Our new 1U network switch draws cold air from the rear aisle through replaceable units. We need a hot-swap dual fan module that a technician can change while the switch runs. Left and right below are seen from inside the switch.

1. Volume 60,000 a year; factory cost at most $20, fans included.
2. Cooling: carry off 250 W at an air rise of 15 K or less, and 20 K or less with one fan stopped. The switch takes about 150 Pa at full flow.
3. Supply: 12 V, limited to 3 A.
4. Bay: 80.8 x 40.8 mm, floor 0.8 above the chassis underside, chassis 44 high. Bays repeat at 86.
5. Host socket: 38-contact QSFP pattern, for an edge 16.4 wide and 1.0 thick; body 18.2 wide, 0.5 A a contact, up to 60 N to mate. Centre 20 left of the bay's middle and 10.4 above its floor; the mated edge lies 115.4 from the chassis' rear face. The host board starts 109 from that face, its underside 3.8 above the floor.
6. Retention: a slot through the bay's roof, on the centre line, 3 wide, from 3 to 10 inside the rear face. Nothing may stand above the chassis. Hold a 100 N pull.
7. Removal with one hand, no tools, a 16 mm finger; release force 20 N or less. Grip parts are blue, our mark for air drawn in.
8. Projection behind the chassis 45 mm or less; mass 250 g or less.
9. It must not go home upside down. The right wall has a notch at mid-height, 3 high, 1.5 deep and 9 long, open to the rear.
10. Seal the bay's mouth electrically; no opening over 6 mm. Structural plastics V0.
11. Show the host's status LED at the rear. It sits in a 6 wide notch of the host board's edge and faces rearward 111 from the rear face, 3.5 left of the middle, 5.2 above the floor.

We mould, stamp, machine and assemble in house, and buy castings, extrusions, boards, springs, fans, cable sets, die-cut goods and plating.

## Design

**What fits between floor and roof**

Air first. Carrying 250 W at 15 K takes 250 / (1.2 × 1005 × 0.015) = 14 l/s. The bay is 40.8 high, so the fans are 40 mm square, two abreast. I choose 28 mm deep units of 12 V and 1.3 A, rated at 32 CFM and 1,000 Pa. Together they draw 2.6 A, inside the 3 A limit.

A counter-rotating pair 56 deep would give more pressure. With the same frame, duct and bezel it takes 11 + 56 + 24 + 14.4 = 105 of the 109 mm before the host board, and leaves only 10 mm up to the mated edge for a card and its leads. The 28 mm fan leaves 38 mm.

The obvious body is a folded steel box. But 40 mm fans in a 40.8 bay leave 0.4 a side, so even 0.4 sheet uses up all the play. I make the fans part of the body and stack everything on them: a carrier at the outlet, a duct behind each fan, then a screen and a bezel. The fans weigh 2 × 53 = 106 g of the 250, so the structure is moulded PC-ABS V0 rather than cast, with sheet metal only where it must conduct or slide.

**Keeping a stopped fan from leaking**

When one fan stops, the other drives air back through it, so each inlet needs a valve. One flap across a duct would be about 35 mm wide and, open, would reach into the rotor, as the duct is 24 deep. Two flaps of 16 mm reach 16 mm from pins near the screen, and stop 7 mm short of the fan. A level hinge would make the fan hold the flap up, or let it lie open. I stand the pins upright, so weight neither opens nor shuts them. The flaps rest open at 80 degrees in a narrow V, which backflow spreads onto the screen.

The screen is 0.4 stainless with 104 hexagons of 4.2 across flats: 104 × 15.3 = 1,590 mm², half of the 80 x 40 face. At 14 l/s the air passes at 8.8 m/s, a dynamic pressure of 46 Pa, or 95 when one fan draws 10 l/s through half of it.

**Closing the mouth**

The screen's skirts carry conductive D-section gaskets, 4 x 1.5, on all four sides. On the body's outline they would have 0.4 mm to live in, a squeeze of 73%. I sink the skirts 0.6, which leaves 1.0 and a squeeze of a third. With the module pushed fully to one side, 0.1 of squeeze remains on the other.

The bezel's band, 80 x 40, centres the module, and its 83 x 42.2 flange ends the travel. The lip is 1.1 at the top and sides but 0.3 below, because the floor lies only 0.8 above the underside. A key 1.6 high fits the wall notch. Upside down it meets the plain wall and the module stops 8.6 mm short.

**Meeting the socket blind**

The bay lets the module wander 0.4, so the connection needs its own guidance. Two horns reach 2.3 mm ahead of the card and close to 18.5 over the 18.2 socket, leaving less than 0.15 a side. The card floats 0.2, which covers that. A tongue under the host board has its top 3.6 above the floor, so the nose can rise only 0.2; the card's 25-degree bevel catches 0.28. If the nose sits 0.4 low, the card can also lift 0.25.

The 60 N push goes from the card into stops, and through two struts into the carrier's frame. Each strut is about 1.9 x 5 where it meets the frame, and the push acts 7 mm above its middle: 420 / 15.8 + 60 / 19 = 30 MPa, with the side arms ignored. PC-ABS, yielding at about 50, bears that in the strut; its joint to the frame's thin rim has to be tested.

The 1.0 mm FR4 card carries no components. Thirteen fingers of 12 V and thirteen of ground share 2.6 A, 0.2 A each. Plugs on the fan leads would ease repair, but the module is exchanged whole, so eight soldered leads serve the cost aim better.

**One pinch to let go**

A moulded spring arm would be the cheapest latch. It has at most 14 mm before the screen; 1.5 thick and bent by 2.5 mm, it strains 1.5 × 1.5 × 2.5 / 14² = 2.9%, too much for repeated use. I use a sliding blade of 1.5 mm stainless with a coil spring.

The tooth stands 2.0 into the roof, so with the module 0.4 high it is still level with the chassis top. It sinks 2.5 and then clears the roof by 0.1 at worst. At 100 N the tooth sees 100 × 4.4 / 8.4 = 52 MPa in bending. The load passes through a PET slide strip and the screen into the ducts' inner walls.

The spring has ten coils of 0.45 wire at a mean diameter of 4.05: 70,000 × 0.45⁴ / (8 × 4.05³ × 10) = 0.54 N/mm. Fitted 6 mm short of its free length, it gives 3.2 N at rest and 4.6 N pressed. The thumb presses 16 mm outside the spring's line, which tilts the blade in its guide. Over a guide length of 36, at a friction of 0.3, release takes 4.6 / (1 − 0.3 × 2 × 16 / 36) = 6 N. With a friction of 0.6 and the thumb at the button's tip it rises to 15 N.

The grip is an upright ring, 7 wide, on the bezel's middle post, clear of both inlets. Its opening is 22 x 18. The button lies just above, so finger and thumb release and pull in one pinch. The ring's end bar, taken as hinged over 22.5 mm, sees 100 × 22.5 / 4 / 22 = 26 MPa.

**Leading the light round the fan**

The LED is behind the fan. One cranked clear pipe lifts its light over the card's level and sends it through the left guard. A second turns it down and out along a 3 mm rod, through a fan screw hole that has no screw, to a domed end 1.5 proud of the bezel. The light crosses 9 mm of air between the pipes, 0.9 off centre, and the guard's crossbar covers the lowest 0.6 of the first pipe's 2.6 mm end. That costs brightness, the price of two separate pipes, and whether enough is left stays open.

**Tools and assembly**

At 60,000 a year every plastic piece but the slide strip earns an injection mould. One duct tool serves both sides, the second duct being turned 180 degrees, and one flap tool makes all four flaps. The ducts pull straight, with 1.5 walls and 0.6 degrees of draft. The carrier needs slides. The screen comes from a progressive die, with 0.6 webs, one and a half times the sheet. The latch is blanked and tumbled. Fans, screws, ties, tape and labels are bought. All screws form their own threads, so there are no inserts.

Assembly starts at the bezel. The handle is screwed on from inside, then latch and spring go in. The screen with its slide strip follows, then the ducts with flaps laid in shut, and five 25 mm screws. The button snaps on after that, because it covers one screw. The fans with their hub labels and the status pipe follow, each fan's leads are tied, and four 50 mm screws hold the carrier. The card is soldered and snapped in, all leads are tied together, the light pipe is heat-staked, and the gaskets and outer labels go on last.

**Against the brief**

- Cost: not costed; prices must be summed against the $20 before release. Shared tools, soldered leads and self-threading screws serve it.
- Cooling: I estimate 14 l/s, or 15 K, with both fans, which leaves no margin, and 10 l/s, or 21 K, with one, a miss by 1 K. Both to be tested against the switch's 150 Pa. One fan alone must move 250 / (1.2 × 1005 × 0.020) = 10.4 l/s, so before release the fans must give way to a type that runs 4% faster. Two of them draw about 2 × 1.3 × 1.04³ = 2.9 A, and they may cost more. The test of one fan must confirm the 10 l/s before the type is chosen, because 5% more speed would already take 2.6 × 1.05³ = 3.0 A, the whole limit.
- Supply: met with the present fans, 2.6 of 3 A and 0.2 of 0.5 A a contact. The faster fans' 2.9 A is to be measured, as it leaves only 0.1 A. For live exchange, contact order and starting current are still to be worked out; the card's fingers aren't in the model yet.
- Bay: met, body 80 x 40 in 80.8 x 40.8, and flanges 83 wide at a pitch of 86. Chassis height: met by the flange, at most 43.1 of 44; for the tooth see Retention. The flange's lower edge ends 0.7 below the band, so with the module 0.4 low it stays 0.8 − 0.7 = 0.1 above the underside; at 0.9 it would hang 0.1 below. With the module 0.4 high, a slit of 0.1 opens under the flange, and the gasket behind it keeps only 0.1 of squeeze.
- Socket: card edge met, 16.4 x 1.0, and 115.4 deep as drawn; play at latch and card, 0.4 + 0.2, can leave it 0.6 short, so the contacts' wipe must be checked; blind mating and the 60 N push to be tested in a gauge bay.
- Retention: tooth and handle ring hold 100 N by calculation, at 52 and 26 MPa against yields of about 205 and 50; the screws' threads in plastic are to be tested. At worst the tooth is level with the chassis top, and 0.1 clear of the roof when pressed; that leaves nothing for tolerances, so the tooth must become 0.2 lower, which gains 0.2 at each, and both are to be tested.
- Removal: no tools, blue grip, 18 mm for a 16 mm finger: met. Release force of 6 to 15 N to be tested; a dirty guide is the weak spot.
- Projection: met, 38.3 of 45 mm. Mass: met, 195 of 250 g.
- Upside down: met, the key overlaps the wall by 0.6 at worst.
- Openings: under 6 while the gaskets touch, 4.85 across a hexagon's corners and 4.1 at the gasket corners, or 4.7 with the module off centre. Tolerances can use up the last 0.1 of squeeze, so a taller gasket must be worked out. Sealing to be tested.
- V0: met for our structural mouldings; the fans' PBT frames carry load too, and their supplier must confirm the class.
- Status light: brought to the rear, brightness to be tested. If too dim, the first pipe must end nearer the guard. Seen straight on, the handle hides about 1 mm of the 3 mm end.

The model still has the present fans.

design.py (build123d, millimetres) builds the pieces and their assembly, and ends with product, the parts list, where each made piece names the folder of its shop programs. Its other words: bodies: what moves as one, the first standing still; joins: how the copies of a body hold; joints: a tree, each at 0 in the pose drawn; holds_by: the pair that keeps a setting, or hand, or load; flexible: thin and springy; stops: copies that meet at the end of a range; springs: their two ends; cables: drawn only; order: each copy with the way it comes from, and how far; show: about six seconds of the product at work; stands: false if it is held, hung or bolted down; mounted: what a wall, door or bench holds; set: formed after fitting; part_of: the larger machine; in_place: wound, tied or threaded where it sits; yearly: how many are made in a year; spec: the ratings, loads, sizes and flows of such a product; turn: leaves its place by turning; tools: tool points with their payload. Part 1 of 2:

FILE: design.py
"""Hot-swap dual fan module for a 1U switch. Air runs from the handle (+y) to the card (-y)."""
import math

from build123d import *


DRAFT = 0.6
LEAN = math.tan(math.radians(DRAFT))
WALL, EDGE = 1.6, 0.5
UP, DOWN = ((Align.CENTER, Align.CENTER, way) for way in (Align.MIN, Align.MAX))

# Fans, 40 x 40 x 28
FAN, FAN_DEPTH, FAN_PITCH, FAN_HOLE = 40, 28, 32, 3.5
FAN_FLANGE, FAN_FLARE, FAN_BORE, FAN_WAIST, FAN_HUB, FAN_BASE = 3, 5, 38, 41.2, 24, 7
VANES, VANE_LEAN, LEAD_ANGLE = 7, (115, 125), 53
BLADES, BLADE_DEPTH, BLADE_LEAN, TIP_GAP = 5, 14, (50, 31), 0.4
AXIS = FAN / 2  # height of the fans' axes, and their distance from the middle
CORNER = (FAN - FAN_PITCH) / 2
BOSS = 6.4

# Thread-forming screws: inside two to a diagonal, outside one at each corner and one beside the latch
SCREW, SCREW_CLEAR, SCREW_HEAD, SCREW_HEAD_H = 3, 3.4, 5.6, 2.4
INNER_SCREW, OUTER_SCREW, HANDLE_SCREW = 50, 25, 10
PILOT, PILOT_DEPTH, LEAD_IN = 2.4, 9, 1
HOLES = [(x + a * FAN_PITCH / 2, b * FAN_PITCH / 2) for x in (-AXIS, AXIS) for a in (-1, 1) for b in (-1, 1)]
INNER_HOLES = [(x + s * FAN_PITCH / 2, s * FAN_PITCH / 2) for x in (-AXIS, AXIS) for s in (-1, 1)]
CORNER_HOLES = [(x, z) for x, z in HOLES if abs(x) > AXIS]
SUNK_HOLE, DOWEL_HOLE = (-CORNER, FAN_PITCH / 2), (CORNER, FAN_PITCH / 2)

# Carrier: spacer frame and guards
FRAME_DEPTH, FRAME_WALL, FRAME_EDGE, RIM, BAR = 11, 1.4, 0.7, 2, 1.5
GUARD_T = 2.6  # depth of the bars, for a thumb's push
RINGS = (25.4, 8.8)
CROSSBAR, CROSSBAR_SWELL = (15.6, 16.8), 0.4  # heights of its edges; it is deeper under the arches

# Carrier: arms
ARM_T, ARM_FRONT, ARM_TOP, ARM_KNEE, ARM_BOTTOM, ARM_ROUND = 1.8, -29, 31.5, 24.5, 8, 3
EAR_SLOT, ARM_WINDOW = (-19.2, -14.5), (-12, -0.1)
ARMS = [(-FAN, 1, 20), (ARM_T / 2, -1, 14.5)]  # outer face, way to the shelf, head of the windows

# Carrier: shelf, about the card's centre line
SHELF, SHELF_FRONT, SHELF_BACK = 9.5, -30.5, -8.7
BOX_IN, BOX_OUT, BOX_GAP = 10.3, 11.8, 7
CHEEK_IN, CHEEK_OUT, CHEEK = 12.8, 14.2, (7.5, 10.5)
HOOK, HOOK_ROOT, SLIT, BARB = (-26.7, -22.7), 2.5, 1, 0.7
FRONT_STOP, STOP_TOP, LIP = 11.5, 12.4, -12.2
PEG_X, PEG = 14.2, 2.2
HORN = (8.5, 11.5)
HORN_INSIDE = [(BOX_IN, SHELF_FRONT), (9.25, -36), (10.4, -40.3)]  # they bring the 18.2 wide QSFP socket within 0.5 before the card meets it
HORN_OUTSIDE = [(11.9, -39.6), (11, -35.5), (12.1, SHELF_FRONT)]
TONGUE, TONGUE_TIP, TONGUE_RAMP, TONGUE_TOP, TONGUE_EDGE = 16, -43.5, -39.5, 3.2, 1.6
BOX_BOTTOM = 0.5
BOX_FRONT = 2.6  # the wall that carries the tongue
STRUT_OUT, STRUT_TOP = BOX_OUT + 0.5, 5.5  # struts from the box to the frame
OVER_STRUT = [(SHELF_BACK, SHELF), (0, STRUT_TOP), (GUARD_T, STRUT_TOP), (GUARD_T, SHELF)]

# Edge card: 38 contacts at 0.8, as on a QSFP card
CARD_T, CARD_EDGE, CARD_TIP, CARD_BACK = 1, 16.4, -38, -11.4
CARD_W, CARD_SHOULDER, CARD_SPAN = 20.2, -30, 35.4
CARD_EAR = (EAR_SLOT[0] + 0.2, EAR_SLOT[1] - 0.2)
CARD_ROUND, CARD_CHAMFER, BEVEL, BEVEL_DEPTH = 0.8, 0.5, 25, 0.6
CATCH = SHELF + CARD_T + 0.25  # underside of hooks and lips
SIGNAL_PADS = [(5.6, -25.4), (3.3, -22), (6.9, -19.6), (4.5, -16.2)]
POWER_PADS = [(-x, y) for x, y in SIGNAL_PADS]
ID_PADS = [(0, -25.6 + 1.9 * k) for k in range(5)]
LEAD_HOLE, LEAD_PAD, ID_HOLE, SOLDER_H = 0.9, 1.7, 0.5, 1.1

# Light pipe
PIPE_X, PIPE_W, PIPE_H = -3.1, 2.2, 2.6
PIPE_END, PIPE_LEG, PIPE_TIP, PIPE_HIGH, PIPE_LOW, PIPE_ROD = -6.3, -26.9, -33, 17.5, 4.8, 3.2
PIPE_ROD_X = -0.4  # off the bar's middle
PIPE_PEGS = [(-17, PIPE_HIGH), (PIPE_LEG, 12.8)]
PIPE_PEG, PIPE_HOLE, PIPE_LAND = 1.6, 1.8, 0.6  # the pegs are staked in counterbores of the arm
PIPE_HEAD, PIPE_HEAD_H, PIPE_SINK = 2.4, 0.4, 2.6
PIPE_GRIP = PIPE_LAND + PIPE_HEAD_H * (PIPE_HEAD / PIPE_PEG) ** 2  # a peg's length as moulded

# Status pipe: takes the light over behind the guard, and leads it past the rotor through the left fan's spare screw hole
STATUS_W, STATUS_H, STATUS_ROD, STATUS_PROUD, STATUS_PLAY = 3.5, 3.2, 3, 1.5, 0.1
STATUS_LEG = FRAME_DEPTH - STATUS_PLAY - STATUS_H / 2

# Ducts
DUCT, DUCT_DEPTH = FAN - 0.2, 24
DUCT_WALL, DUCT_CORE = 1.5, 3.5
DUCT_Y = FRAME_DEPTH + FAN_DEPTH
DUCT_INSIDE = DUCT / 2 - DUCT_WALL - DUCT_DEPTH * LEAN  # half the passage at its narrow end
DUCT_HOLES = [((a * FAN_PITCH / 2, b * FAN_PITCH / 2), DUCT_CORE if a == b == 1 else PILOT) for a in (-1, 1) for b in (-1, 1)]

# Flaps: two to a duct, on upright pins. They stand open in a V, which backflow through a stopped fan spreads onto the screen.
FLAP_T, FLAP_PIN, FLAP_PLAY, FLAP_GAP, FLAP_SWING = 1, 1.8, 0.2, 0.4, 80
LUG_WALL, LUG_H, FLAP_NOTCH = 1, 2, 3.2  # a lug in the duct's roof and one in its floor hold the pins
SOCKET = FLAP_PIN + 2 * FLAP_PLAY
FLAP_X, FLAP_Y = (SOCKET + LUG_WALL) / 2, DUCT_Y + DUCT_DEPTH - SOCKET / 2
FLAP_SHUT = FLAP_SWING + math.degrees(FLAP_PLAY / (DUCT_INSIDE - FLAP_GAP - FLAP_X))
FLAPS = [(x + side * FLAP_X, side) for x in (-AXIS, AXIS) for side in (-1, 1)]

# EMI screen, and D-section gaskets on all four sides
BAY_PLAY, SQUEEZE = 0.4, 0.5
GASKET_T, GASKET_W, TAPE = 1.5, 4, 7
SKIRT_IN = GASKET_T - SQUEEZE - BAY_PLAY  # the skirts lie so far inside the fans' outline
LIFT = GASKET_T - SKIRT_IN  # the bottom gasket stands so far below the fans
HEIGHT = LIFT + AXIS  # of the fans' axes over the floor
SCREEN_Y, SCREEN_T, SCREEN_R, SCREEN_CORNER = DUCT_Y + DUCT_DEPTH, 0.4, 0.4, 0.8
SCREEN_SKIRT, SKIRT_END, SKIRT_GAP = 5, 2.5, 4.8
VENT, VENT_PITCH, VENT_SHIFT, SCREEN_HOLE = 4.2, 4.8, 2.5, 3.6
GASKET_Y = SCREEN_Y + SCREEN_R + SCREEN_T + GASKET_W / 2
LONG_GASKET, SIDE_GASKET = 2 * (FAN - SKIRT_END), FAN - 2 * SKIRT_END

# Bezel, measured from its rear face
BEZEL_DEPTH, FLANGE_T, FLANGE = 16, 2, 1.5  # the flange meets the chassis and ends the module's travel
FLANGE_LOW = 0.7  # its lower edge stays above the chassis' underside
BEZEL_Y = SCREEN_Y + SCREEN_T + BEZEL_DEPTH
BAND = BEZEL_DEPTH + SCREEN_T - SCREEN_SKIRT - 0.3  # to this depth it is as large as the fans, and centres the module in the bay's mouth
SEAT, SEAT_WALL, SEAT_ROUND = SKIRT_IN + SCREEN_T + 0.1, 1.4, 2  # under the skirts
POST, SINK, KEY = 9, SCREW_HEAD_H + 0.2, 1.6  # the key fits a notch in the bay's right wall only
DOWEL, DOWEL_LENGTH = 3.2, 2.8

# Latch: heights above the fans' axes, depths from the bezel's rear face
LATCH_T, LATCH_PLAY, LATCH_TRAVEL = 1.5, 0.15, 2.5  # the tooth stands 2 into the bay's roof and sinks 0.5 below it
TOOTH_TOP, TOOTH_BACK, TOOTH_LAND, TOOTH_FRONT = 22.4, 5.4, 0.5, BAND + 0.1
LATCH_BODY, STEM, STEM_LENGTH = (-15, 17), (11, 15), 8.7
NOTCH, NOTCH_DEPTH = (0.5, 2.3), 0.6  # under the stem, for the button's hook
STRIP_T, STRIP_W, STRIP_L, STRIP_PLAY = 0.5, 3, 37, 0.35  # a plastic strip, stuck on the screen, shuts the guide; the latch slides on its bare face
LATCH_FRONT = BEZEL_DEPTH - STRIP_T - LATCH_PLAY
SPRING, SPRING_WIRE, SPRING_COILS, SPRING_FREE, SPRING_FITTED = 4.5, 0.45, 10, 18, 12
POCKET, SPRING_SEAT, SPRING_SLACK = SPRING + 0.7, -5.4, 0.3  # the spring is captive in a window of the latch
SPRING_DEPTH, SPRING_TOP = (TOOTH_BACK + LATCH_FRONT) / 2, SPRING_SEAT + SPRING_FITTED
LATCH_Y = BEZEL_Y - SPRING_DEPTH  # the spring's axis
BUTTON_W, BUTTON_H, BUTTON_L, BUTTON_GAP, BUTTON_PLAY = 10, 6.5, 10, 0.4, 0.1
BUTTON_ARM, BUTTON_BARB, BUTTON_SLACK = 7.3, 0.45, 0.25  # the slack is the hook's room past the notch's edge
BUTTON_FLOOR, BUTTON_HOOK = (STEM[0] - STEM[1] - BUTTON_PLAY) / 2, NOTCH[1] - BUTTON_GAP - BUTTON_SLACK

# Handle: an upright ring on the post, clear of both inlets. The button lies just over it, so that one pinch grips and releases.
HANDLE_W, HANDLE_BAR, HANDLE_WALL, HANDLE_WEB, HANDLE_SEAT = 7, 4.5, 1.5, 2, 0.8
FINGER_L, FINGER_H, FINGER_ROUND = 22, 18, 8
FINGER_AT = (PILOT_DEPTH + WALL + FINGER_L / 2, HANDLE_BAR + FINGER_H / 2 - AXIS)
FOOT = (-13.5, FINGER_AT[1] + FINGER_H / 2 + HANDLE_BAR)
HANDLE_HOLES = [FOOT[0] + HANDLE_W / 2, FOOT[1] - HANDLE_W / 2]
HANDLE_Y, HANDLE_FLOOR = BEZEL_Y - HANDLE_SEAT, HANDLE_SEAT + 2

# Labels, ties and leads
FILM, LABEL, SIDE_LABEL, HUB_LABEL = 0.1, (10, 42), (11, 28), 23
TIE_W, TIE_T, TIE_HEAD = 2.5, 1, (5, 4.7, 3.6)
BUNDLE_TIE, BUNDLE_TIE_AT = 7.4, (-1.2, 2.6, 12.6)  # round all leads and the frame's middle bar
LEAD_TIE, LEAD_TIE_AT = 3.2, (10.5, 8, 11)  # round one fan's leads, from the middle of the guards
LEAD = 1.25
LEADS = [  # colour, fan, strand, pad, and its lane and layer in the loom
    ("orange", -1, 0, POWER_PADS[2], -0.5, 1), ("grey", -1, 1, POWER_PADS[3], 0.5, 1),
    ("purple", -1, 2, SIGNAL_PADS[3], 0, 0), ("white", -1, 3, SIGNAL_PADS[1], 2, 0),
    ("red", 1, 3, POWER_PADS[0], -2, 0), ("black", 1, 2, POWER_PADS[1], -1.5, 1),
    ("yellow", 1, 0, SIGNAL_PADS[0], 1, 0), ("brown", 1, 1, SIGNAL_PADS[2], -1, 0),
]


def facing(y, way):
    """A plane across the air's way at the height of the fans' axes; it looks to the handle (1) or the card (-1)."""
    return Plane((0, y, AXIS), x_dir=(-way, 0, 0), z_dir=(0, way, 0))


def guard_face(z):
    """The y of the carrier's face, which leans back above and below the shelf."""
    return abs(z - SHELF) * LEAN


def pair(x0, x1, y0, y1, radius=0):
    """A rectangle and its twin on the other side of the centre line."""
    with BuildSketch(mode=Mode.PRIVATE) as sketch:
        with Locations(*[(side * (x0 + x1) / 2, (y0 + y1) / 2) for side in (-1, 1)]):
            RectangleRounded(x1 - x0, y1 - y0, radius) if radius else Rectangle(x1 - x0, y1 - y0)
    return sketch.sketch


def spokes(width):
    with BuildSketch(mode=Mode.PRIVATE) as sketch:
        for angle in (-45, 45):
            Rectangle(FAN_PITCH * math.sqrt(2), width, rotation=angle)
    return sketch.sketch


def guard_openings():
    """A full guard on the right; on the left its upper half stands on a crossbar, over the leads' window."""
    low, high = (z - AXIS for z in CROSSBAR)
    with BuildSketch() as guard:
        add(spokes(BAR))
        Circle(RINGS[1] / 2, mode=Mode.SUBTRACT)
        for ring in RINGS:
            add(Circle(ring / 2, mode=Mode.PRIVATE) - Circle(ring / 2 - BAR, mode=Mode.PRIVATE))
    with BuildSketch() as arch:
        add(guard.sketch)
        split(bisect_by=Plane.XZ, keep=Keep.BOTTOM)
        for ring in RINGS:
            add(pair(ring / 2 - BAR, ring / 2, low, 0))
        add(pair(0, AXIS, low, high))
        add(pair(0, RINGS[0] / 2, low - CROSSBAR_SWELL, high))
    with BuildSketch() as openings:
        add(pair(ARM_T / 2, FAN - WALL, RIM - AXIS, AXIS - RIM))
        with GridLocations(FAN, FAN, 3, 2):
            RectangleRounded(4 * CORNER, 4 * CORNER, CORNER, mode=Mode.SUBTRACT)
        add(guard.sketch.moved(Pos(AXIS, 0)), mode=Mode.SUBTRACT)
        add(arch.sketch.moved(Pos(-AXIS, 0)), mode=Mode.SUBTRACT)
    return openings.sketch


def carrier_frame():
    with BuildPart() as frame:
        with BuildSketch(facing(0, 1)):
            RectangleRounded(2 * FAN, FAN, CORNER)
        extrude(amount=FRAME_DEPTH, taper=DRAFT)
        fillet(frame.edges().group_by(Axis.Y)[0], FRAME_EDGE)
        with BuildSketch(facing(FRAME_DEPTH, -1)):
            Rectangle(2 * (FAN - FRAME_WALL), FAN - 2 * FRAME_WALL)
            with Locations(*HOLES):
                Circle(BOSS / 2, mode=Mode.SUBTRACT)
            with GridLocations(FAN, FAN, 3, 2):
                Rectangle(2 * CORNER, 2 * CORNER, mode=Mode.SUBTRACT)
        extrude(amount=FRAME_DEPTH - GUARD_T, taper=DRAFT, mode=Mode.SUBTRACT)
        with BuildSketch(facing(GUARD_T, -1)):
            add(guard_openings())
        extrude(amount=GUARD_T, mode=Mode.SUBTRACT)
        with BuildSketch(facing(FRAME_DEPTH, -1)):
            with Locations(*HOLES):
                Circle(SCREW_CLEAR / 2 + FRAME_DEPTH * LEAN)
        extrude(amount=FRAME_DEPTH, taper=DRAFT, mode=Mode.SUBTRACT)
        with BuildSketch(facing(FRAME_DEPTH, -1)):  # a slot in one boss holds the status pipe upright
            with Locations((-CORNER, CORNER - AXIS - STATUS_W / 2 - STATUS_PLAY)):
                Rectangle(STATUS_W + 2 * STATUS_PLAY, BOSS, align=(Align.CENTER, Align.MIN))
        extrude(amount=STATUS_H + 2 * STATUS_PLAY, mode=Mode.SUBTRACT)
        with BuildSketch(Plane.YZ):
            Polygon((-1, 0), (guard_face(0), 0), (0, SHELF), (guard_face(FAN), FAN), (-1, FAN), align=None)
        extrude(amount=FAN, both=True, mode=Mode.SUBTRACT)
    return frame.part


def carrier_arm(outer, way, head):
    """A side arm with the floor that carries the shelf."""
    reach, slim = abs(outer + AXIS) - CHEEK_OUT + 0.5, (ARM_TOP - SHELF) * LEAN
    section = [(0, ARM_BOTTOM), (reach, ARM_BOTTOM), (reach, SHELF), (ARM_T, SHELF),
               (ARM_T - slim, ARM_TOP), (slim, ARM_TOP), (0, ARM_BOTTOM + ARM_ROUND + 0.1)]
    with BuildPart() as arm:
        with BuildSketch(Plane.XZ.offset(-1)) as across:
            Polygon(*[(outer + way * x, z) for x, z in section][::way], align=None)
            fillet(across.vertices().sort_by_distance((outer, ARM_BOTTOM))[0], ARM_ROUND)
            fillet(across.vertices().sort_by_distance((outer + way * ARM_T, SHELF))[0], ARM_ROUND - ARM_T)
        extrude(amount=1 - ARM_FRONT)
        with BuildSketch(Plane.YZ) as side:
            Polygon((ARM_FRONT, ARM_BOTTOM), (1, ARM_BOTTOM), (1, ARM_TOP), (0, ARM_TOP), (ARM_FRONT + slim, ARM_KNEE), (ARM_FRONT, SHELF), align=None)
            fillet(side.vertices().sort_by_distance((ARM_FRONT, ARM_KNEE))[0], 4)
            for front, back in (EAR_SLOT, ARM_WINDOW):
                with Locations(((front + back) / 2, SHELF)):
                    Trapezoid(back - front, head - SHELF, 90 - DRAFT, align=(Align.CENTER, Align.MIN), mode=Mode.SUBTRACT)
                    Rectangle(back - front, SHELF, align=(Align.CENTER, Align.MAX), mode=Mode.SUBTRACT)
            with Locations((0, SHELF)):
                Rectangle(4, SHELF, align=(Align.CENTER, Align.MAX), mode=Mode.SUBTRACT)
        extrude(amount=FAN, both=True, mode=Mode.INTERSECT)
        fillet([e for e in arm.edges() if e.center().Z > ARM_KNEE and e.length > -ARM_FRONT / 2], EDGE)
    return arm.part

def carrier_shelf():
    """An open box under the card, with its stops, lips and hooks, two guide horns and the tongue."""
    top, wall = Plane.XY.offset(SHELF), BOX_OUT - BOX_IN
    pocket = (HOOK[0] - SLIT, HOOK[1] + SLIT)
    with BuildPart() as shelf:
        with BuildSketch(top):
            add(pair(0, BOX_OUT, SHELF_FRONT, CARD_BACK + 0.2 + wall))
            add(pair(0, BOX_IN, SHELF_FRONT + BOX_FRONT, CARD_BACK + 0.2), mode=Mode.SUBTRACT)
            add(pair(0, BOX_GAP, CARD_BACK, 0), mode=Mode.SUBTRACT)
        extrude(amount=BOX_BOTTOM - SHELF, taper=DRAFT)
        with BuildSketch(top):  # struts carry the socket's push to the frame, under the leads
            add(pair(BOX_IN, STRUT_OUT, EAR_SLOT[1], GUARD_T))
        extrude(amount=BOX_BOTTOM - SHELF, taper=DRAFT)
        with BuildSketch(Plane.YZ):
            Polygon(*OVER_STRUT, align=None)
        extrude(amount=STRUT_OUT, both=True, mode=Mode.SUBTRACT)
        with BuildSketch(top):  # slits that free the hooks' stems
            add(pair(BOX_IN - 0.5, CHEEK_IN, pocket[0], HOOK[0]))
            add(pair(BOX_IN - 0.5, CHEEK_IN, HOOK[1], pocket[1]))
        extrude(amount=HOOK_ROOT - SHELF, taper=DRAFT, mode=Mode.SUBTRACT)
        for height in CHEEK:  # a cheek shields each hook; its round corner clears the root of the card's ear
            with BuildSketch(top) as cheeks:
                add(pair(BOX_IN, CHEEK_OUT, SHELF_FRONT, EAR_SLOT[0]))
                fillet(cheeks.vertices().sort_by_distance((0, EAR_SLOT[0]))[:2], CARD_ROUND)
                add(pair(BOX_IN, CHEEK_IN, *pocket), mode=Mode.SUBTRACT)
            extrude(amount=height - SHELF, taper=DRAFT)
        with BuildSketch(Plane.XZ.offset(-HOOK[1])):  # hooks
            Polygon((BOX_IN, SHELF), (BOX_OUT, SHELF), (BOX_OUT - 0.1, STOP_TOP), (BOX_IN + 0.3, STOP_TOP),
                    (BOX_IN - BARB, CATCH + 0.4), (BOX_IN - BARB, CATCH), (BOX_IN, CATCH), align=None)
            mirror(about=Plane.YZ)
        extrude(amount=HOOK[1] - HOOK[0])
        with BuildSketch(top):  # stops before the card's ears take the pull out of the socket
            add(pair(BOX_IN + 0.1, CHEEK_IN, pocket[1] + 0.1, EAR_SLOT[0] - 0.1, CARD_ROUND))
        extrude(amount=FRONT_STOP - SHELF)
        with BuildSketch(top):  # those behind them take the push
            add(pair(BOX_IN, STRUT_OUT, EAR_SLOT[1], SHELF_BACK, CARD_ROUND))
            add(pair(BOX_GAP, BOX_OUT, CARD_BACK + 0.2, SHELF_BACK))
        extrude(amount=STOP_TOP - SHELF)
        with BuildSketch(Plane.XY.offset(CATCH)):  # lips over the card's rear edge
            add(pair(BOX_GAP, BOX_IN, LIP, SHELF_BACK))
        extrude(amount=STOP_TOP - CATCH)
        with BuildSketch(top):  # bridges to the arms' floors, with a peg behind each ear
            add(pair(BOX_IN + 0.5, CHEEK_OUT, EAR_SLOT[1], ARM_WINDOW[0]))
        extrude(amount=ARM_BOTTOM - SHELF)
        with BuildSketch(top):
            with Locations(*[(side * PEG_X, (EAR_SLOT[1] + ARM_WINDOW[0]) / 2) for side in (-1, 1)]):
                Circle(PEG / 2)
        extrude(amount=PEG)
        with BuildSketch(Plane.XY.offset(HORN[0])):  # horns, which find the host's socket
            with BuildLine():
                ThreePointArc(*HORN_INSIDE)
                ThreePointArc(*HORN_OUTSIDE)
                Line(HORN_INSIDE[2], HORN_OUTSIDE[0])
                Polyline(HORN_OUTSIDE[2], (HORN_OUTSIDE[2][0], pocket[0] - 0.2), (BOX_IN, pocket[0] - 0.2), HORN_INSIDE[0])
            make_face()
            mirror(about=Plane.YZ)
        extrude(amount=HORN[1] - HORN[0], dir=(0, 0, 1))
        fillet(shelf.edges(Select.LAST).group_by(Axis.Z)[-1], 0.4)
        with BuildSketch(Plane.YZ):  # tongue
            root = SHELF_FRONT + 0.5
            Polygon((TONGUE_TIP, BOX_BOTTOM), (root, BOX_BOTTOM), (root, SHELF), (SHELF_FRONT, SHELF),
                    (SHELF_FRONT - 0.2, TONGUE_TOP), (TONGUE_RAMP, TONGUE_TOP), (TONGUE_TIP, TONGUE_EDGE), align=None)
        extrude(amount=TONGUE / 2, both=True)
    return shelf.part


def pipe_holes(across, depth):
    """Circles about the light pipe's pegs, at a depth from the right arm's inner face."""
    with BuildSketch(Plane.YZ.offset(depth - ARM_T / 2), mode=Mode.PRIVATE) as circles:
        with Locations(*PIPE_PEGS):
            Circle(across / 2)
    return circles.sketch


def make_carrier():
    frame, shelf, arms = carrier_frame(), carrier_shelf(), [carrier_arm(*arm) for arm in ARMS]
    with BuildPart() as carrier:
        add([frame, *arms])
        add(shelf.moved(Pos(-AXIS, 0)))
        with BuildSketch(Plane.XY.offset(ARM_BOTTOM)):  # the light pipe passes the floor
            with Locations((CHEEK_OUT - AXIS, PIPE_LEG + PIPE_H / 2 + 0.3)):
                Rectangle(PIPE_X + PIPE_W / 2 + 0.2 + AXIS - CHEEK_OUT, 2 * PIPE_H, align=(Align.MIN, Align.MAX))
        extrude(amount=ARM_ROUND, mode=Mode.SUBTRACT)
        extrude(pipe_holes(PIPE_HOLE, 0), amount=ARM_T, mode=Mode.SUBTRACT)
        extrude(pipe_holes(PIPE_SINK, PIPE_LAND), amount=ARM_T, mode=Mode.SUBTRACT)
    return carrier.part


def card_outline():
    x, w, ear = CARD_EDGE / 2, CARD_W / 2, CARD_SPAN / 2
    half = [(x, CARD_TIP), (x, CARD_SHOULDER), (w, CARD_SHOULDER), (w, CARD_EAR[0]), (ear, CARD_EAR[0]), (ear, CARD_EAR[1]), (w, CARD_EAR[1]), (w, CARD_BACK)]
    with BuildSketch(mode=Mode.PRIVATE) as outline:
        Polygon(*half, *[(-x, y) for x, y in half[::-1]], align=None)
        fillet([v for v in outline.vertices() if v.Y > CARD_TIP + 1], CARD_ROUND)
        chamfer(outline.vertices().group_by(Axis.Y)[0], CARD_CHAMFER)
    return outline.sketch


def make_card():
    """Its origin lies under the centre line, in the plane of the guards."""
    with BuildPart() as card:
        with BuildSketch():
            add(card_outline())
            with Locations(*SIGNAL_PADS, *POWER_PADS):
                Circle(LEAD_HOLE / 2, mode=Mode.SUBTRACT)
            with Locations(*ID_PADS):
                Circle(ID_HOLE / 2, mode=Mode.SUBTRACT)
        extrude(amount=CARD_T)
        with BuildSketch(Plane.YZ):
            drop = BEVEL_DEPTH * math.tan(math.radians(BEVEL))
            Polygon((CARD_TIP, drop), (CARD_TIP + BEVEL_DEPTH, 0), (0, 0), (0, CARD_T), (CARD_TIP + BEVEL_DEPTH, CARD_T), (CARD_TIP, CARD_T - drop), align=None)
        extrude(amount=CARD_SPAN, both=True, mode=Mode.INTERSECT)
    return card.part


def make_solder():
    """The mound of solder round a lead's end; it fills the hole below."""
    with BuildPart() as solder:
        Cone(LEAD_PAD / 2, LEAD_HOLE / 2, SOLDER_H, align=UP)
        fillet(solder.edges().group_by(Axis.Z)[-1], 0.4)
        Cylinder(LEAD_HOLE / 2 - 0.02, CARD_T, align=DOWN)
    return solder.part


def make_light_pipe(staked=True):
    """Two mirror faces at 45 degrees turn the light of the host's LED up, and back to the status pipe."""
    h, arm = PIPE_H / 2, -ARM_T / 2 - PIPE_X
    with BuildPart() as pipe:
        with BuildSketch(Plane.YZ) as crank:
            Polygon((PIPE_END, PIPE_HIGH + h), (PIPE_LEG - h, PIPE_HIGH + h), (PIPE_LEG - h, PIPE_LOW - h),
                    (PIPE_LEG + h, PIPE_LOW - h), (PIPE_LEG + h, PIPE_HIGH - h), (PIPE_END, PIPE_HIGH - h), align=None)
            chamfer([crank.vertices().sort_by_distance(at)[0] for at in ((PIPE_LEG - h, PIPE_HIGH + h), (PIPE_LEG + h, PIPE_LOW - h))], 0.8 * PIPE_H)
        extrude(amount=PIPE_W / 2, both=True)
        with BuildSketch(Plane.XZ.offset(h - PIPE_LEG - 0.5)):
            with Locations((PIPE_ROD_X, PIPE_LOW)):
                Circle(PIPE_ROD / 2)
        extrude(amount=PIPE_LEG - h + 0.5 - PIPE_TIP)
        end = (PIPE_HEAD, PIPE_HEAD_H) if staked else (PIPE_PEG, PIPE_GRIP - PIPE_LAND)
        for start, (across, length) in ((0, (PIPE_H - 0.3, arm)), (arm, (PIPE_PEG, PIPE_LAND)), (arm + PIPE_LAND, end)):
            with BuildSketch(Plane.YZ.offset(start)):
                with Locations(*PIPE_PEGS):
                    Circle(across / 2)
            extrude(amount=length)
    return pipe.part


def make_status_pipe():
    """Two more mirror faces turn the light down, and along a rod whose domed end stands out of the bezel."""
    h, start = STATUS_H / 2, GUARD_T + 2 * STATUS_PLAY
    with BuildPart() as pipe:
        with BuildSketch(Plane.YZ) as crank:
            Polygon((start, PIPE_HIGH + h), (start, PIPE_HIGH - h), (STATUS_LEG - h, PIPE_HIGH - h),
                    (STATUS_LEG - h, CORNER - h), (STATUS_LEG + h, CORNER - h), (STATUS_LEG + h, PIPE_HIGH + h), align=None)
            chamfer([crank.vertices().sort_by_distance(at)[0] for at in ((STATUS_LEG + h, PIPE_HIGH + h), (STATUS_LEG - h, CORNER - h))], 0.8 * STATUS_H)
        extrude(amount=STATUS_W / 2, both=True)
        with BuildSketch(Plane.XZ.offset(-BEZEL_Y - STATUS_PROUD)):
            with Locations((0, CORNER)):
                Circle(STATUS_ROD / 2)
        extrude(amount=BEZEL_Y + STATUS_PROUD - STATUS_LEG - h)
        fillet(pipe.edges().group_by(Axis.Y)[-1], 1)
    return pipe.part


def duct_passage(inset=0):
    inside = DUCT / 2 - DUCT_WALL - inset
    with BuildSketch(mode=Mode.PRIVATE) as passage:
        Rectangle(2 * inside, 2 * inside)
        with GridLocations(FAN_PITCH, FAN_PITCH, 2, 2):
            Circle(BOSS / 2 + inset, mode=Mode.SUBTRACT)
        with GridLocations(FAN, FAN, 2, 2):
            Rectangle(2 * CORNER, 2 * CORNER, mode=Mode.SUBTRACT)
        fillet([v for v in passage.vertices() if max(abs(v.X), abs(v.Y)) > inside - 0.1], DUCT_WALL / 2)
    return passage.sketch


def duct_sockets():
    """Open toward the screen, which shuts the flaps' pins in."""
    return [Pos(0, side * (DUCT_INSIDE - LUG_H / 2), DUCT_DEPTH) * pair(LUG_WALL / 2, LUG_WALL / 2 + SOCKET, -LUG_H / 2, LUG_H / 2) for side in (-1, 1)]


def make_duct():
    """Three corners take a screw from either end; the fourth passes the status pipe, or takes the bezel's dowel."""
    swing = math.radians(FLAP_SWING)
    stop = FLAP_X + FLAP_NOTCH * math.cos(swing) - (FLAP_T - FLAP_PIN / 2) * math.sin(swing)
    with BuildPart() as duct:
        with BuildSketch():
            RectangleRounded(DUCT, DUCT, CORNER)
        extrude(amount=DUCT_DEPTH, taper=DRAFT)
        extrude(duct_passage(), amount=DUCT_DEPTH, taper=DRAFT, mode=Mode.SUBTRACT)
        for half, deep in ((SOCKET + 1.5 * LUG_WALL, SOCKET + LUG_WALL), (stop, SOCKET + FLAP_NOTCH)):  # lugs, and their noses that stop the open flaps
            with BuildSketch(Plane.XY.offset(DUCT_DEPTH)):
                Rectangle(2 * half, 2 * DUCT_INSIDE + DUCT_WALL)
                Rectangle(2 * half, 2 * (DUCT_INSIDE - LUG_H), mode=Mode.SUBTRACT)
            extrude(amount=-deep)
        for socket in duct_sockets():
            extrude(socket, amount=-SOCKET, mode=Mode.SUBTRACT)
        for at, across in DUCT_HOLES:
            for end in (Plane(at), Plane((*at, DUCT_DEPTH), z_dir=(0, 0, -1))):
                with Locations(end):
                    Cone(across / 2 + DUCT_DEPTH * LEAN / 4, across / 2 - DUCT_DEPTH * LEAN / 4, DUCT_DEPTH / 2, align=UP, mode=Mode.SUBTRACT)
                    Cylinder(DOWEL / 2, LEAD_IN, align=UP, mode=Mode.SUBTRACT)
    return duct.part


def make_flap():
    """Its pin lies along y, and its flat side, +z, shuts on the screen."""
    with BuildPart() as flap:
        Cylinder(FLAP_PIN / 2, 2 * (DUCT_INSIDE - FLAP_PLAY), rotation=(90, 0, 0))
        chamfer(flap.edges().filter_by(GeomType.CIRCLE), 0.4)
        with BuildSketch(Plane.XY.offset(FLAP_PIN / 2)):
            add(duct_passage(DUCT_DEPTH * LEAN + FLAP_GAP).moved(Pos(-FLAP_X, 0)))
            split(bisect_by=Plane.YZ)
            with GridLocations(0, 2 * DUCT_INSIDE, 1, 2):
                RectangleRounded(2 * FLAP_NOTCH, 2 * (LUG_H + FLAP_GAP), FLAP_GAP, mode=Mode.SUBTRACT)
        extrude(amount=-FLAP_T)
    return flap.part


def vents():
    """Centres of the honeycomb, clear of the screws and the latch's guide."""
    step = VENT_PITCH * math.sqrt(3) / 2
    field = [(AXIS + VENT_SHIFT + i * step, (j + 0.25 - i % 2 / 2) * VENT_PITCH) for i in range(-4, 4) for j in range(-3, 4)]
    free = [p for p in field if min(math.dist(p, hole) for hole in HOLES) > 5]
    return [(side * x, y) for x, y in free for side in (-1, 1)]


def make_screen():
    bend = SCREEN_R + SCREEN_T
    with BuildPart() as screen:
        for plane, span, run in ((Plane.XZ, 2 * FAN, SIDE_GASKET), (Plane.YZ, FAN, LONG_GASKET)):
            with BuildSketch(plane):
                RectangleRounded(span - 2 * SKIRT_IN, 2 * SCREEN_SKIRT, bend, align=(Align.CENTER, Align.MIN))
                offset(amount=-SCREEN_T, mode=Mode.SUBTRACT)
                Rectangle(span, SCREEN_SKIRT, align=(Align.CENTER, Align.MIN), mode=Mode.INTERSECT)
            extrude(amount=run / 2, both=True)
        Box(SKIRT_GAP, FAN, 2 * SCREEN_SKIRT, mode=Mode.SUBTRACT)
        with BuildSketch():
            RectangleRounded(2 * (FAN - SKIRT_IN - bend), FAN - 2 * (SKIRT_IN + bend), SCREEN_CORNER)
        extrude(amount=SCREEN_T)
        with BuildSketch():
            with Locations(*vents()):
                RegularPolygon(VENT / 2, 6, major_radius=False)
            with Locations(*HOLES):
                Circle(SCREEN_HOLE / 2)
        extrude(amount=SCREEN_T, mode=Mode.SUBTRACT)
    return screen.part


def gasket_section(grow=0):
    """A low D, over whose round flank the bay's edge rides."""
    half = GASKET_W / 2 + grow
    with BuildSketch(mode=Mode.PRIVATE) as section:
        with BuildLine():
            ThreePointArc((half, 0), (0, GASKET_T + grow), (-half, 0))
            Line((-half, 0), (half, 0))
        make_face()
    return section.sketch


def make_gasket(length):
    with BuildPart() as gasket:
        with BuildSketch(Plane.YZ):
            add(gasket_section())
        extrude(amount=length / 2, both=True)
    return gasket.part


def make_tape():
    """Foil over the top gasket's left end."""
    with BuildPart() as tape:
        with BuildSketch(Plane.YZ):
            add(gasket_section(FILM))
            add(gasket_section(), mode=Mode.SUBTRACT)
        extrude(amount=TAPE)
    return tape.part


def make_bezel():
    """Its origin is the middle of the rear face, and z points into the switch."""
    front, slot, inside = Plane.XY.offset(BEZEL_DEPTH), LATCH_T + 2 * LATCH_PLAY, AXIS - SEAT - SEAT_WALL
    with BuildPart() as bezel:
        with BuildSketch():
            with Locations((0, (FLANGE - FLANGE_LOW) / 2)):
                RectangleRounded(2 * (FAN + FLANGE), FAN + FLANGE + FLANGE_LOW, CORNER)
        extrude(amount=FLANGE_T)
        fillet(bezel.edges().group_by(Axis.Z)[0], 0.8)
        for inset, radius, start, end in ((0, CORNER, FLANGE_T, BAND), (SEAT, SEAT_ROUND, BAND, BEZEL_DEPTH)):
            with BuildSketch(Plane.XY.offset(start)):
                RectangleRounded(2 * (FAN - inset), FAN - 2 * inset, radius)
            extrude(amount=end - start, taper=DRAFT)
            chamfer(bezel.edges().group_by(Axis.Z)[-1], SCREEN_R)
        with BuildSketch(Plane.XY.offset(BAND)):  # pads carry the gaskets over the gaps in the skirts
            Rectangle(SKIRT_GAP - 0.6, FAN - 2 * SKIRT_IN)
        extrude(amount=BEZEL_DEPTH - STRIP_T - BAND, taper=DRAFT)
        with BuildSketch(Plane.XY.offset(FLANGE_T)):  # the key
            with Locations((FAN, 0)):
                Rectangle(2 * FLANGE, KEY)
        extrude(amount=BAND - EDGE - FLANGE_T, taper=DRAFT)
        with BuildSketch(front):  # two air passages
            add(pair(POST / 2, AXIS + inside, -inside, inside, 1))
            add(pair(slot / 2 + WALL, POST, FOOT[1] + WALL, AXIS - CORNER - BOSS / 2 - 0.2, 0.8))
            with GridLocations(FAN, FAN, 3, 2):
                RectangleRounded(2 * CORNER + BOSS, 2 * CORNER + BOSS, BOSS / 2, mode=Mode.SUBTRACT)
        extrude(amount=-BEZEL_DEPTH, taper=DRAFT, mode=Mode.SUBTRACT)
        with Locations(*[hole for hole in HOLES if hole != DOWEL_HOLE]):
            Cone(SCREW_CLEAR / 2 + BEZEL_DEPTH * LEAN, SCREW_CLEAR / 2, BEZEL_DEPTH, align=UP, mode=Mode.SUBTRACT)
        with Locations(DOWEL_HOLE):  # this boss is cored, and ends in a dowel for screen and duct
            Cone(DOWEL / 2, DOWEL / 2 - BEZEL_DEPTH * LEAN, BEZEL_DEPTH - WALL, align=UP, mode=Mode.SUBTRACT)
            with Locations((0, 0, BEZEL_DEPTH)):
                Cylinder(DOWEL / 2, DOWEL_LENGTH, align=UP)
        chamfer(bezel.edges().group_by(Axis.Z)[-1], EDGE)
        for hole in HANDLE_HOLES:  # the handle's screws are driven from inside, before the latch goes in
            for across, floor in ((SCREW_CLEAR, 0), (SCREW_HEAD + 0.4, HANDLE_FLOOR)):
                with BuildSketch(Plane.XY.offset(floor)):
                    with Locations((0, hole)):
                        Circle(across / 2)
                extrude(amount=BEZEL_DEPTH, taper=-DRAFT, mode=Mode.SUBTRACT)
        bottom = LATCH_BODY[0] - LATCH_TRAVEL - 0.2
        for half, low, high, back in (
            (slot / 2, bottom, AXIS, TOOTH_BACK - LATCH_PLAY),  # the latch's guide, and the tooth's way out
            (slot / 2, bottom, LATCH_BODY[0], HANDLE_FLOOR),  # coring behind it
            (POCKET / 2, SPRING_SEAT, SPRING_TOP + 0.4, HANDLE_FLOOR),  # the spring's pocket
            (STRIP_W / 2 + STRIP_PLAY, -AXIS, AXIS, BEZEL_DEPTH - STRIP_T),  # the strip's bed
        ):
            with BuildSketch(Plane.XY.offset(back)):
                add(pair(0, half, low, high))
            extrude(amount=BEZEL_DEPTH - back, taper=-DRAFT, mode=Mode.SUBTRACT)
        with BuildSketch(Plane.YZ):  # a lead-in lifts the spring onto its seat
            Polygon((SPRING_SEAT, BEZEL_DEPTH), (SPRING_SEAT - 2 * SPRING_SLACK, BEZEL_DEPTH), (SPRING_SEAT, BEZEL_DEPTH - 2), align=None)
        extrude(amount=POCKET / 2, both=True, mode=Mode.SUBTRACT)
        with BuildSketch():  # the ends of this window stop the latch's stem
            add(pair(0, slot / 2, STEM[0] - LATCH_TRAVEL, STEM[1]))
        extrude(amount=TOOTH_BACK, mode=Mode.SUBTRACT)
        with BuildSketch():  # the screw under the button is sunk
            with Locations((0, FAN_PITCH / 2 - 0.2)):
                RectangleRounded(2 * CORNER + BOSS + 1, BOSS + 0.4, EDGE)
        extrude(amount=SINK, mode=Mode.SUBTRACT)
        with BuildSketch():  # the handle's seat
            add(pair(0, HANDLE_W / 2 + 0.1, FOOT[0] - 0.1, FOOT[1] + 0.1))
        extrude(amount=HANDLE_SEAT, mode=Mode.SUBTRACT)
    return bezel.part

def latch_outline():
    """(depth, height, corner radius): a body as tall as the post, a tooth with a ramp of 25 degrees, a notched stem for the button."""
    (low, high), notch = LATCH_BODY, STEM[0] + NOTCH_DEPTH
    return [
        (TOOTH_BACK, low, 0.8), (LATCH_FRONT, low, 0.8), (LATCH_FRONT, high, 0.8), (TOOTH_FRONT, high, 0.6), (TOOTH_FRONT, TOOTH_TOP - LATCH_TRAVEL, 0.6),
        (TOOTH_BACK + TOOTH_LAND, TOOTH_TOP, 0.6), (TOOTH_BACK, TOOTH_TOP, 0.3), (TOOTH_BACK, STEM[1], 0.1), (-STEM_LENGTH, STEM[1], 0.8), (-STEM_LENGTH, STEM[0], 0.8),
        (-NOTCH[1], STEM[0], 0.1), (-NOTCH[1], notch, 0.2), (-NOTCH[0], notch, 0.2), (-NOTCH[0], STEM[0], 0.1), (TOOTH_BACK, STEM[0], 0.1),
    ]


def latch_window():
    back, front, low = SPRING_DEPTH - POCKET / 2, SPRING_DEPTH + POCKET / 2, SPRING_SEAT - SPRING_SLACK
    return [(back, low, 0.3), (front, low, 0.3), (front, SPRING_TOP, 0.3), (back, SPRING_TOP, 0.3)]


def make_latch():
    with BuildPart() as latch:
        with BuildSketch() as outline:
            for corners, mode in ((latch_outline(), Mode.ADD), (latch_window(), Mode.SUBTRACT)):
                Polygon(*[corner[:2] for corner in corners], align=None, mode=mode)
                for x, y, radius in corners:
                    fillet(outline.vertices().sort_by_distance((x, y))[0], radius)
        extrude(amount=LATCH_T)
    return latch.part


def make_strip():
    with BuildPart() as strip:
        with BuildSketch():
            RectangleRounded(STRIP_W, STRIP_L, EDGE)
        extrude(amount=STRIP_T)
    return strip.part


def make_button():
    """A cap for the stem. Two slits free an arm in its floor, whose hook clicks into the notch."""
    half, floor, deep = (LATCH_T + BUTTON_PLAY) / 2, BUTTON_FLOOR, STEM_LENGTH - BUTTON_GAP
    with BuildPart() as button:
        with BuildSketch():
            RectangleRounded(BUTTON_W, BUTTON_H, 1.5)
        extrude(amount=BUTTON_L, taper=DRAFT)
        fillet(button.edges().group_by(Axis.Z)[-1], 0.8)
        with BuildSketch():
            Rectangle(2 * half, -2 * floor)
        extrude(amount=deep, mode=Mode.SUBTRACT)
        for core in (pair(half + 1.2, BUTTON_W / 2 - 1.2, floor, -floor, EDGE), pair(half - BUTTON_PLAY, half + 2, -BUTTON_H, floor + SLIT)):
            extrude(core, amount=BUTTON_ARM, taper=DRAFT, mode=Mode.SUBTRACT)
        with BuildSketch():  # a window in the end frees the hook from the mould
            add(pair(0, half, floor, floor + SLIT))
        extrude(amount=BUTTON_L, mode=Mode.SUBTRACT)
        with BuildSketch(Plane.YZ):
            Polygon((floor, 0.2), (floor + BUTTON_BARB, BUTTON_HOOK - 0.5), (floor + BUTTON_BARB, BUTTON_HOOK), (floor, BUTTON_HOOK), align=None)
        extrude(amount=half - BUTTON_PLAY, both=True)
    return button.part


def finger_hole(grow):
    return Pos(FINGER_AT) * RectangleRounded(FINGER_L + 2 * grow, FINGER_H + 2 * grow, FINGER_ROUND + grow, mode=Mode.PRIVATE)


def handle_side(inset):
    """Ring and neck seen from the side, narrowed by inset; x runs outward from the foot."""
    with BuildSketch(mode=Mode.PRIVATE) as side:
        add(finger_hole(HANDLE_BAR - inset))
        with Locations((inset, FOOT[0] + inset)):
            Rectangle(FINGER_AT[0], FOOT[1] - FOOT[0] - 2 * inset, align=Align.MIN)
        add(finger_hole(inset), mode=Mode.SUBTRACT)
        fillet(side.vertices().sort_by_distance((PILOT_DEPTH, FOOT[0] + inset))[0], 2 + inset)
    return side.sketch


def make_handle():
    with BuildPart() as handle:
        extrude(handle_side(0), amount=HANDLE_W / 2, taper=DRAFT)
        fillet([e for e in handle.edges().group_by(Axis.Z)[-1] if e.center().X > 1], 0.6)
        with BuildSketch(Plane.XY.offset(HANDLE_WEB / 2)):  # cored down to a web, but for the two screw bosses
            add(handle_side(HANDLE_WALL))
            with Locations(*[(0, hole) for hole in HANDLE_HOLES]):
                Rectangle(2 * (PILOT_DEPTH + WALL), HANDLE_W - 1, mode=Mode.SUBTRACT)
        extrude(amount=HANDLE_W / 2, mode=Mode.SUBTRACT)
        mirror(about=Plane.XY)
        for across, deep in ((PILOT, PILOT_DEPTH), (DOWEL, LEAD_IN)):
            with BuildSketch(Plane.YZ):
                with Locations(*[(hole, 0) for hole in HANDLE_HOLES]):
                    Circle(across / 2)
            extrude(amount=deep, mode=Mode.SUBTRACT)
    return handle.part


def make_spring():
    with BuildPart() as spring:
        with BuildSketch():
            Circle(SPRING / 2)
            Circle(SPRING / 2 - SPRING_WIRE, mode=Mode.SUBTRACT)
        extrude(amount=SPRING_FITTED)
    return spring.part


def blade(inner, outer, middle, tall, leans):
    """A cambered blade or vane along x, from radius inner to outer."""
    with BuildPart() as part:
        for radius, lean in zip((inner - 1.5, outer + 1), leans):
            c, s = math.cos(math.radians(lean)), math.sin(math.radians(lean))
            half = tall / s / 2
            with BuildSketch(Plane((radius, 0, middle), (0, c, s), (1, 0, 0))):
                with BuildLine():
                    ThreePointArc((-half, 0), (0, half * 0.12 + 0.9), (half, 0))
                    ThreePointArc((half, 0), (0, half * 0.12), (-half, 0))
                make_face()
        loft()
        Cylinder(outer, 2 * FAN_DEPTH, mode=Mode.INTERSECT)
    return part.part


def make_fan_frame():
    """The outlet, with the motor's base, lies on z = 0."""
    vane, waist = blade(FAN_HUB / 2, FAN_BORE / 2 + 0.5, FAN_BASE / 2, FAN_BASE - 1, VANE_LEAN), FAN_WAIST / 2
    with BuildPart() as frame:
        with BuildSketch(Plane.XZ):
            half = [(0, 0), (FAN, 0), (FAN, FAN_FLANGE), (waist + FAN_FLARE / 2, FAN_FLANGE), (waist, FAN_FLANGE + FAN_FLARE)]
            Polygon(*half, *[(r, FAN_DEPTH - z) for r, z in half[::-1]], align=None)
        revolve(axis=Axis.Z)
        with BuildSketch():
            RectangleRounded(FAN, FAN, CORNER)
        extrude(amount=FAN_DEPTH, mode=Mode.INTERSECT)
        with GridLocations(FAN_PITCH, FAN_PITCH, 2, 2):
            Cylinder(BOSS / 2, FAN_DEPTH, align=UP)
            Cylinder(FAN_HOLE / 2, 2 * FAN_DEPTH, mode=Mode.SUBTRACT)
        Cylinder(FAN_BORE / 2, 2 * FAN_DEPTH, mode=Mode.SUBTRACT)
        Cylinder(FAN_HUB / 2, FAN_BASE, align=UP)
        with PolarLocations(0, VANES, LEAD_ANGLE + 180 / VANES):
            add(vane)
    return frame.part


def make_fan_rotor():
    low, high = FAN_BASE + 0.5, FAN_DEPTH - 0.5
    vane = blade(FAN_HUB / 2, FAN_BORE / 2 - TIP_GAP, (low + high) / 2 - 1.5, BLADE_DEPTH, BLADE_LEAN)
    with BuildPart() as rotor:
        with Locations((0, 0, (low + high) / 2)):
            Cylinder(FAN_HUB / 2, high - low)
        fillet(rotor.edges().group_by(Axis.Z)[-1], 3)
        with PolarLocations(0, BLADES):
            add(vane)
    return rotor.part


def make_screw(length):
    """Pan head with a six-lobe recess, T10."""
    with BuildPart() as screw:
        Cylinder(SCREW_HEAD / 2, SCREW_HEAD_H, align=UP)
        fillet(screw.edges().group_by(Axis.Z)[-1], 1.1)
        Cylinder(SCREW / 2, length, align=DOWN)
        chamfer(screw.edges().group_by(Axis.Z)[0], 0.4)
        with BuildSketch(Plane.XY.offset(SCREW_HEAD_H)):
            Circle(1.4)
            with PolarLocations(1.55, 6):
                Circle(0.53, mode=Mode.SUBTRACT)
        extrude(amount=-1.4, mode=Mode.SUBTRACT)
    return screw.part


def make_tie(bundle):
    """Drawn closed about y, with its tail cut off."""
    r = bundle / 2
    with BuildPart() as tie:
        with Locations((-r - TIE_T / 2, 0, -r - TIE_HEAD[2] / 2)):
            Box(*TIE_HEAD)
            fillet(tie.edges().filter_by(Axis.Z), TIE_HEAD[0] / 5)
            fillet(tie.faces().sort_by(Axis.Z)[0].edges(), TIE_T / 3)
            Box(TIE_T * 2, TIE_W + 0.6, TIE_HEAD[2], mode=Mode.SUBTRACT)
            Box(TIE_T, TIE_W, TIE_HEAD[2])
        with BuildSketch(Plane.XZ):
            for radius, mode in ((r + TIE_T, Mode.ADD), (r, Mode.SUBTRACT)):
                Circle(radius, mode=mode)
                Rectangle(radius, radius, align=Align.MAX, mode=mode)
        extrude(amount=TIE_W / 2, both=True)
    return tie.part


def make_label(width, length):
    with BuildPart() as label:
        with BuildSketch():
            RectangleRounded(width, length, 0.5)
        extrude(amount=FILM)
    return label.part


def make_hub_label():
    with BuildPart() as label:
        with BuildSketch():
            Circle(HUB_LABEL / 2)
        extrude(amount=FILM)
    return label.part


def lead(colour, side, strand, pad, lane, layer):
    """From a fan's base through both ties and past the status pipe, across to the card's middle, and up into its pad from below."""
    a, b = (strand % 2 - 0.5) * LEAD, (strand // 2 - 0.5) * LEAD
    turn, (tx, ty, tz), (sx, sy, sz) = math.radians(LEAD_ANGLE + 7 * (strand - 1.5)), BUNDLE_TIE_AT, LEAD_TIE_AT
    x, y, bow = tx - 0.9 + side * LEAD + a, ty + 1.1 + 0.4 * side + b, -AXIS - LEAD * lane
    over = [((x - 1.8, y, AXIS + 5), (-0.2, 0, -1)), ((x, y, AXIS - 0.5), (0, 0, -1))]
    under = [((x - 4.7, y + 2, tz + 1 + a), (0.3, -1, 1)), ((x - 1.5, y, tz + 2.3 + a / 2), (1, 0, 0))]
    way = [
        ((side * (AXIS - FAN_HUB / 2 * math.cos(turn)), FRAME_DEPTH + 0.7, AXIS + side * FAN_HUB / 2 * math.sin(turn)), (0, -1, side)),
        ((side * sx, sy + b, AXIS + side * sz + a), (-side, 0, 0)),
        *(over if side > 0 else under),
        ((x, y, tz), (0, 0, -1)),
        ((tx - 5 + a, ty - 2.7 + b + side * LEAD, tz - 2.5 + 0.4 * lane), (-1, -0.7, 0.1)),
        ((-14, -3.5 + LEAD * (0.5 * lane + layer), tz - 0.5 + LEAD * (0.9 * lane - 0.5 * layer)), (-1, -0.1, 0)),
    ]
    if pad in SIGNAL_PADS:
        way += [((bow, -5.5, tz + 0.4 * lane), (0, -1, -0.8)), ((bow + 3.5, CARD_BACK, SHELF - 2), (0.6, -1, -0.4))]
    else:
        way += [((bow - 5, CARD_BACK + 2, SHELF - 1.5 - layer), (-0.5, -1, -0.7))]
    way += [((pad[0] - AXIS, pad[1], SHELF), (0, 0, 1))]
    return {"d": LEAD, "finish": f"{colour} plastic", "through": [["frame", (x, y, z + LIFT), heading] for (x, y, z), heading in way]}


if __name__ == "__main__":
    base = Pos(0, 0, LIFT)
    fans = [base * Pos(side * AXIS, FRAME_DEPTH, AXIS) * Rot(-90, 0, 0) * Rot(0, 0, 90 + side * 90) for side in (-1, 1)]
    rear = base * facing(BEZEL_Y, -1).location
    frame, rotor, duct, flap, solder = make_fan_frame(), make_fan_rotor(), make_duct(), make_flap(), make_solder()
    label, hub_label, long_gasket, side_gasket = make_label(*LABEL), make_hub_label(), make_gasket(LONG_GASKET), make_gasket(SIDE_GASKET)
    inner_screw, outer_screw, handle_screw = (make_screw(length) for length in (INNER_SCREW, OUTER_SCREW, HANDLE_SCREW))
    assembly = Compound(children=[
        base * make_carrier(),  # Carrier-1
        base * Pos(-AXIS, 0, SHELF) * make_card(),  # Card-1
        *[base * Pos(x - AXIS, y, SHELF + CARD_T) * solder for x, y in SIGNAL_PADS + POWER_PADS],  # Solder joint
        base * Pos(PIPE_X, 0, 0) * make_light_pipe(),  # Light pipe-1
        base * Pos(-CORNER, 0, 0) * make_status_pipe(),  # Status pipe-1
        *[place * frame for place in fans],  # Fan frame
        *[place * rotor for place in fans],  # Fan rotor
        *[place * Pos(0, 0, -FILM) * hub_label for place in fans],  # Hub label
        *[base * facing(DUCT_Y, 1).location * Rot(0, 0, turn) * Pos(-AXIS, 0) * duct for turn in (180, 0)],  # Duct
        *[base * Pos(x, FLAP_Y, AXIS) * Rot(0, 0, -side * FLAP_SWING) * Rot(-90, 0, 90 - side * 90) * flap for x, side in FLAPS],  # Flap
        base * facing(SCREEN_Y, 1).location * make_screen(),  # Screen-1
        base * Pos(0, GASKET_Y, FAN - SKIRT_IN) * long_gasket,  # Top gasket-1
        base * Pos(0, GASKET_Y, SKIRT_IN) * Rot(0, 180, 0) * long_gasket,  # Bottom gasket-1
        *[base * Pos(side * (FAN - SKIRT_IN), GASKET_Y, AXIS) * Rot(0, side * 90, 0) * side_gasket for side in (-1, 1)],  # Side gasket
        base * Pos(-LONG_GASKET / 2, GASKET_Y, FAN - SKIRT_IN) * make_tape(),  # Copper tape-1
        rear * make_bezel(),  # Bezel-1
        rear * Rot(0, -90, 0) * Pos(0, 0, -LATCH_T / 2) * make_latch(),  # Latch-1
        base * Pos(0, LATCH_Y, AXIS + SPRING_SEAT) * make_spring(),  # Latch spring-1
        rear * Pos(0, 0, BEZEL_DEPTH - STRIP_T) * make_strip(),  # Slide strip-1
        base * facing(BEZEL_Y + BUTTON_GAP, 1).location * Pos(0, sum(STEM) / 2) * make_button(),  # Button-1
        base * Pos(0, HANDLE_Y, AXIS) * Rot(90, 90, 0) * make_handle(),  # Handle-1
        *[base * facing(guard_face(AXIS + z), -1).location * Pos(x, z) * inner_screw for x, z in INNER_HOLES],  # Inner screw
        *[rear * Pos(at) * Rot(180, 0, 0) * outer_screw for at in (*CORNER_HOLES, (*SUNK_HOLE, SINK))],  # Outer screw
        *[rear * Pos(0, z, HANDLE_FLOOR) * handle_screw for z in HANDLE_HOLES],  # Handle screw
        *[base * Pos(x, FRAME_DEPTH + FAN_FLANGE + 1 + LABEL[1] / 2, FAN) * label for x in (-AXIS, AXIS)],  # Top label
        base * Pos(-FAN, FRAME_DEPTH + 8, AXIS) * Rot(0, -90, 0) * make_label(*SIDE_LABEL),  # Side label-1
        base * Pos(BUNDLE_TIE_AT) * Rot(0, 0, 115) * Rot(-90, 0, 0) * make_tie(BUNDLE_TIE),  # Bundle tie-1
        *[base * Pos(0, 0, AXIS) * Rot(0, turn, 0) * Pos(LEAD_TIE_AT) * Rot(0, 15, 90) * make_tie(LEAD_TIE) for turn in (0, 180)],  # Lead tie
    ])


def screw_entry(length):
    return {"bought": f"thread-forming screw {SCREW} x {length}, six-lobe pan head", "material": "steel", "finish": "zinc steel",
            "threads": [{"male": True, "d": SCREW, "pitch": -1.1, "from": [0, 0, 0], "to": [0, 0, -length]}]}


FAN_UNIT = "axial fan 40 x 40 x 28, 12 V 1.3 A 15.6 W, four-wire PWM, 32 CFM 1000 Pa"
TIE = {"bought": "cable tie 2.5 x 100, nylon, 80 N", "material": "pa66", "finish": "white plastic", "grams": 0.3, "flexible": True}
SOLDER = [f"Solder joint-{k + 1}" for k in range(len(LEADS))]
GASKET = {"material": "foam", "finish": "#8d8a82 plastic"}  # self-adhesive, nickel-plated fabric over foam
FLAP_NAMES = [f"Flap-{k + 1}" for k in range(len(FLAPS))]
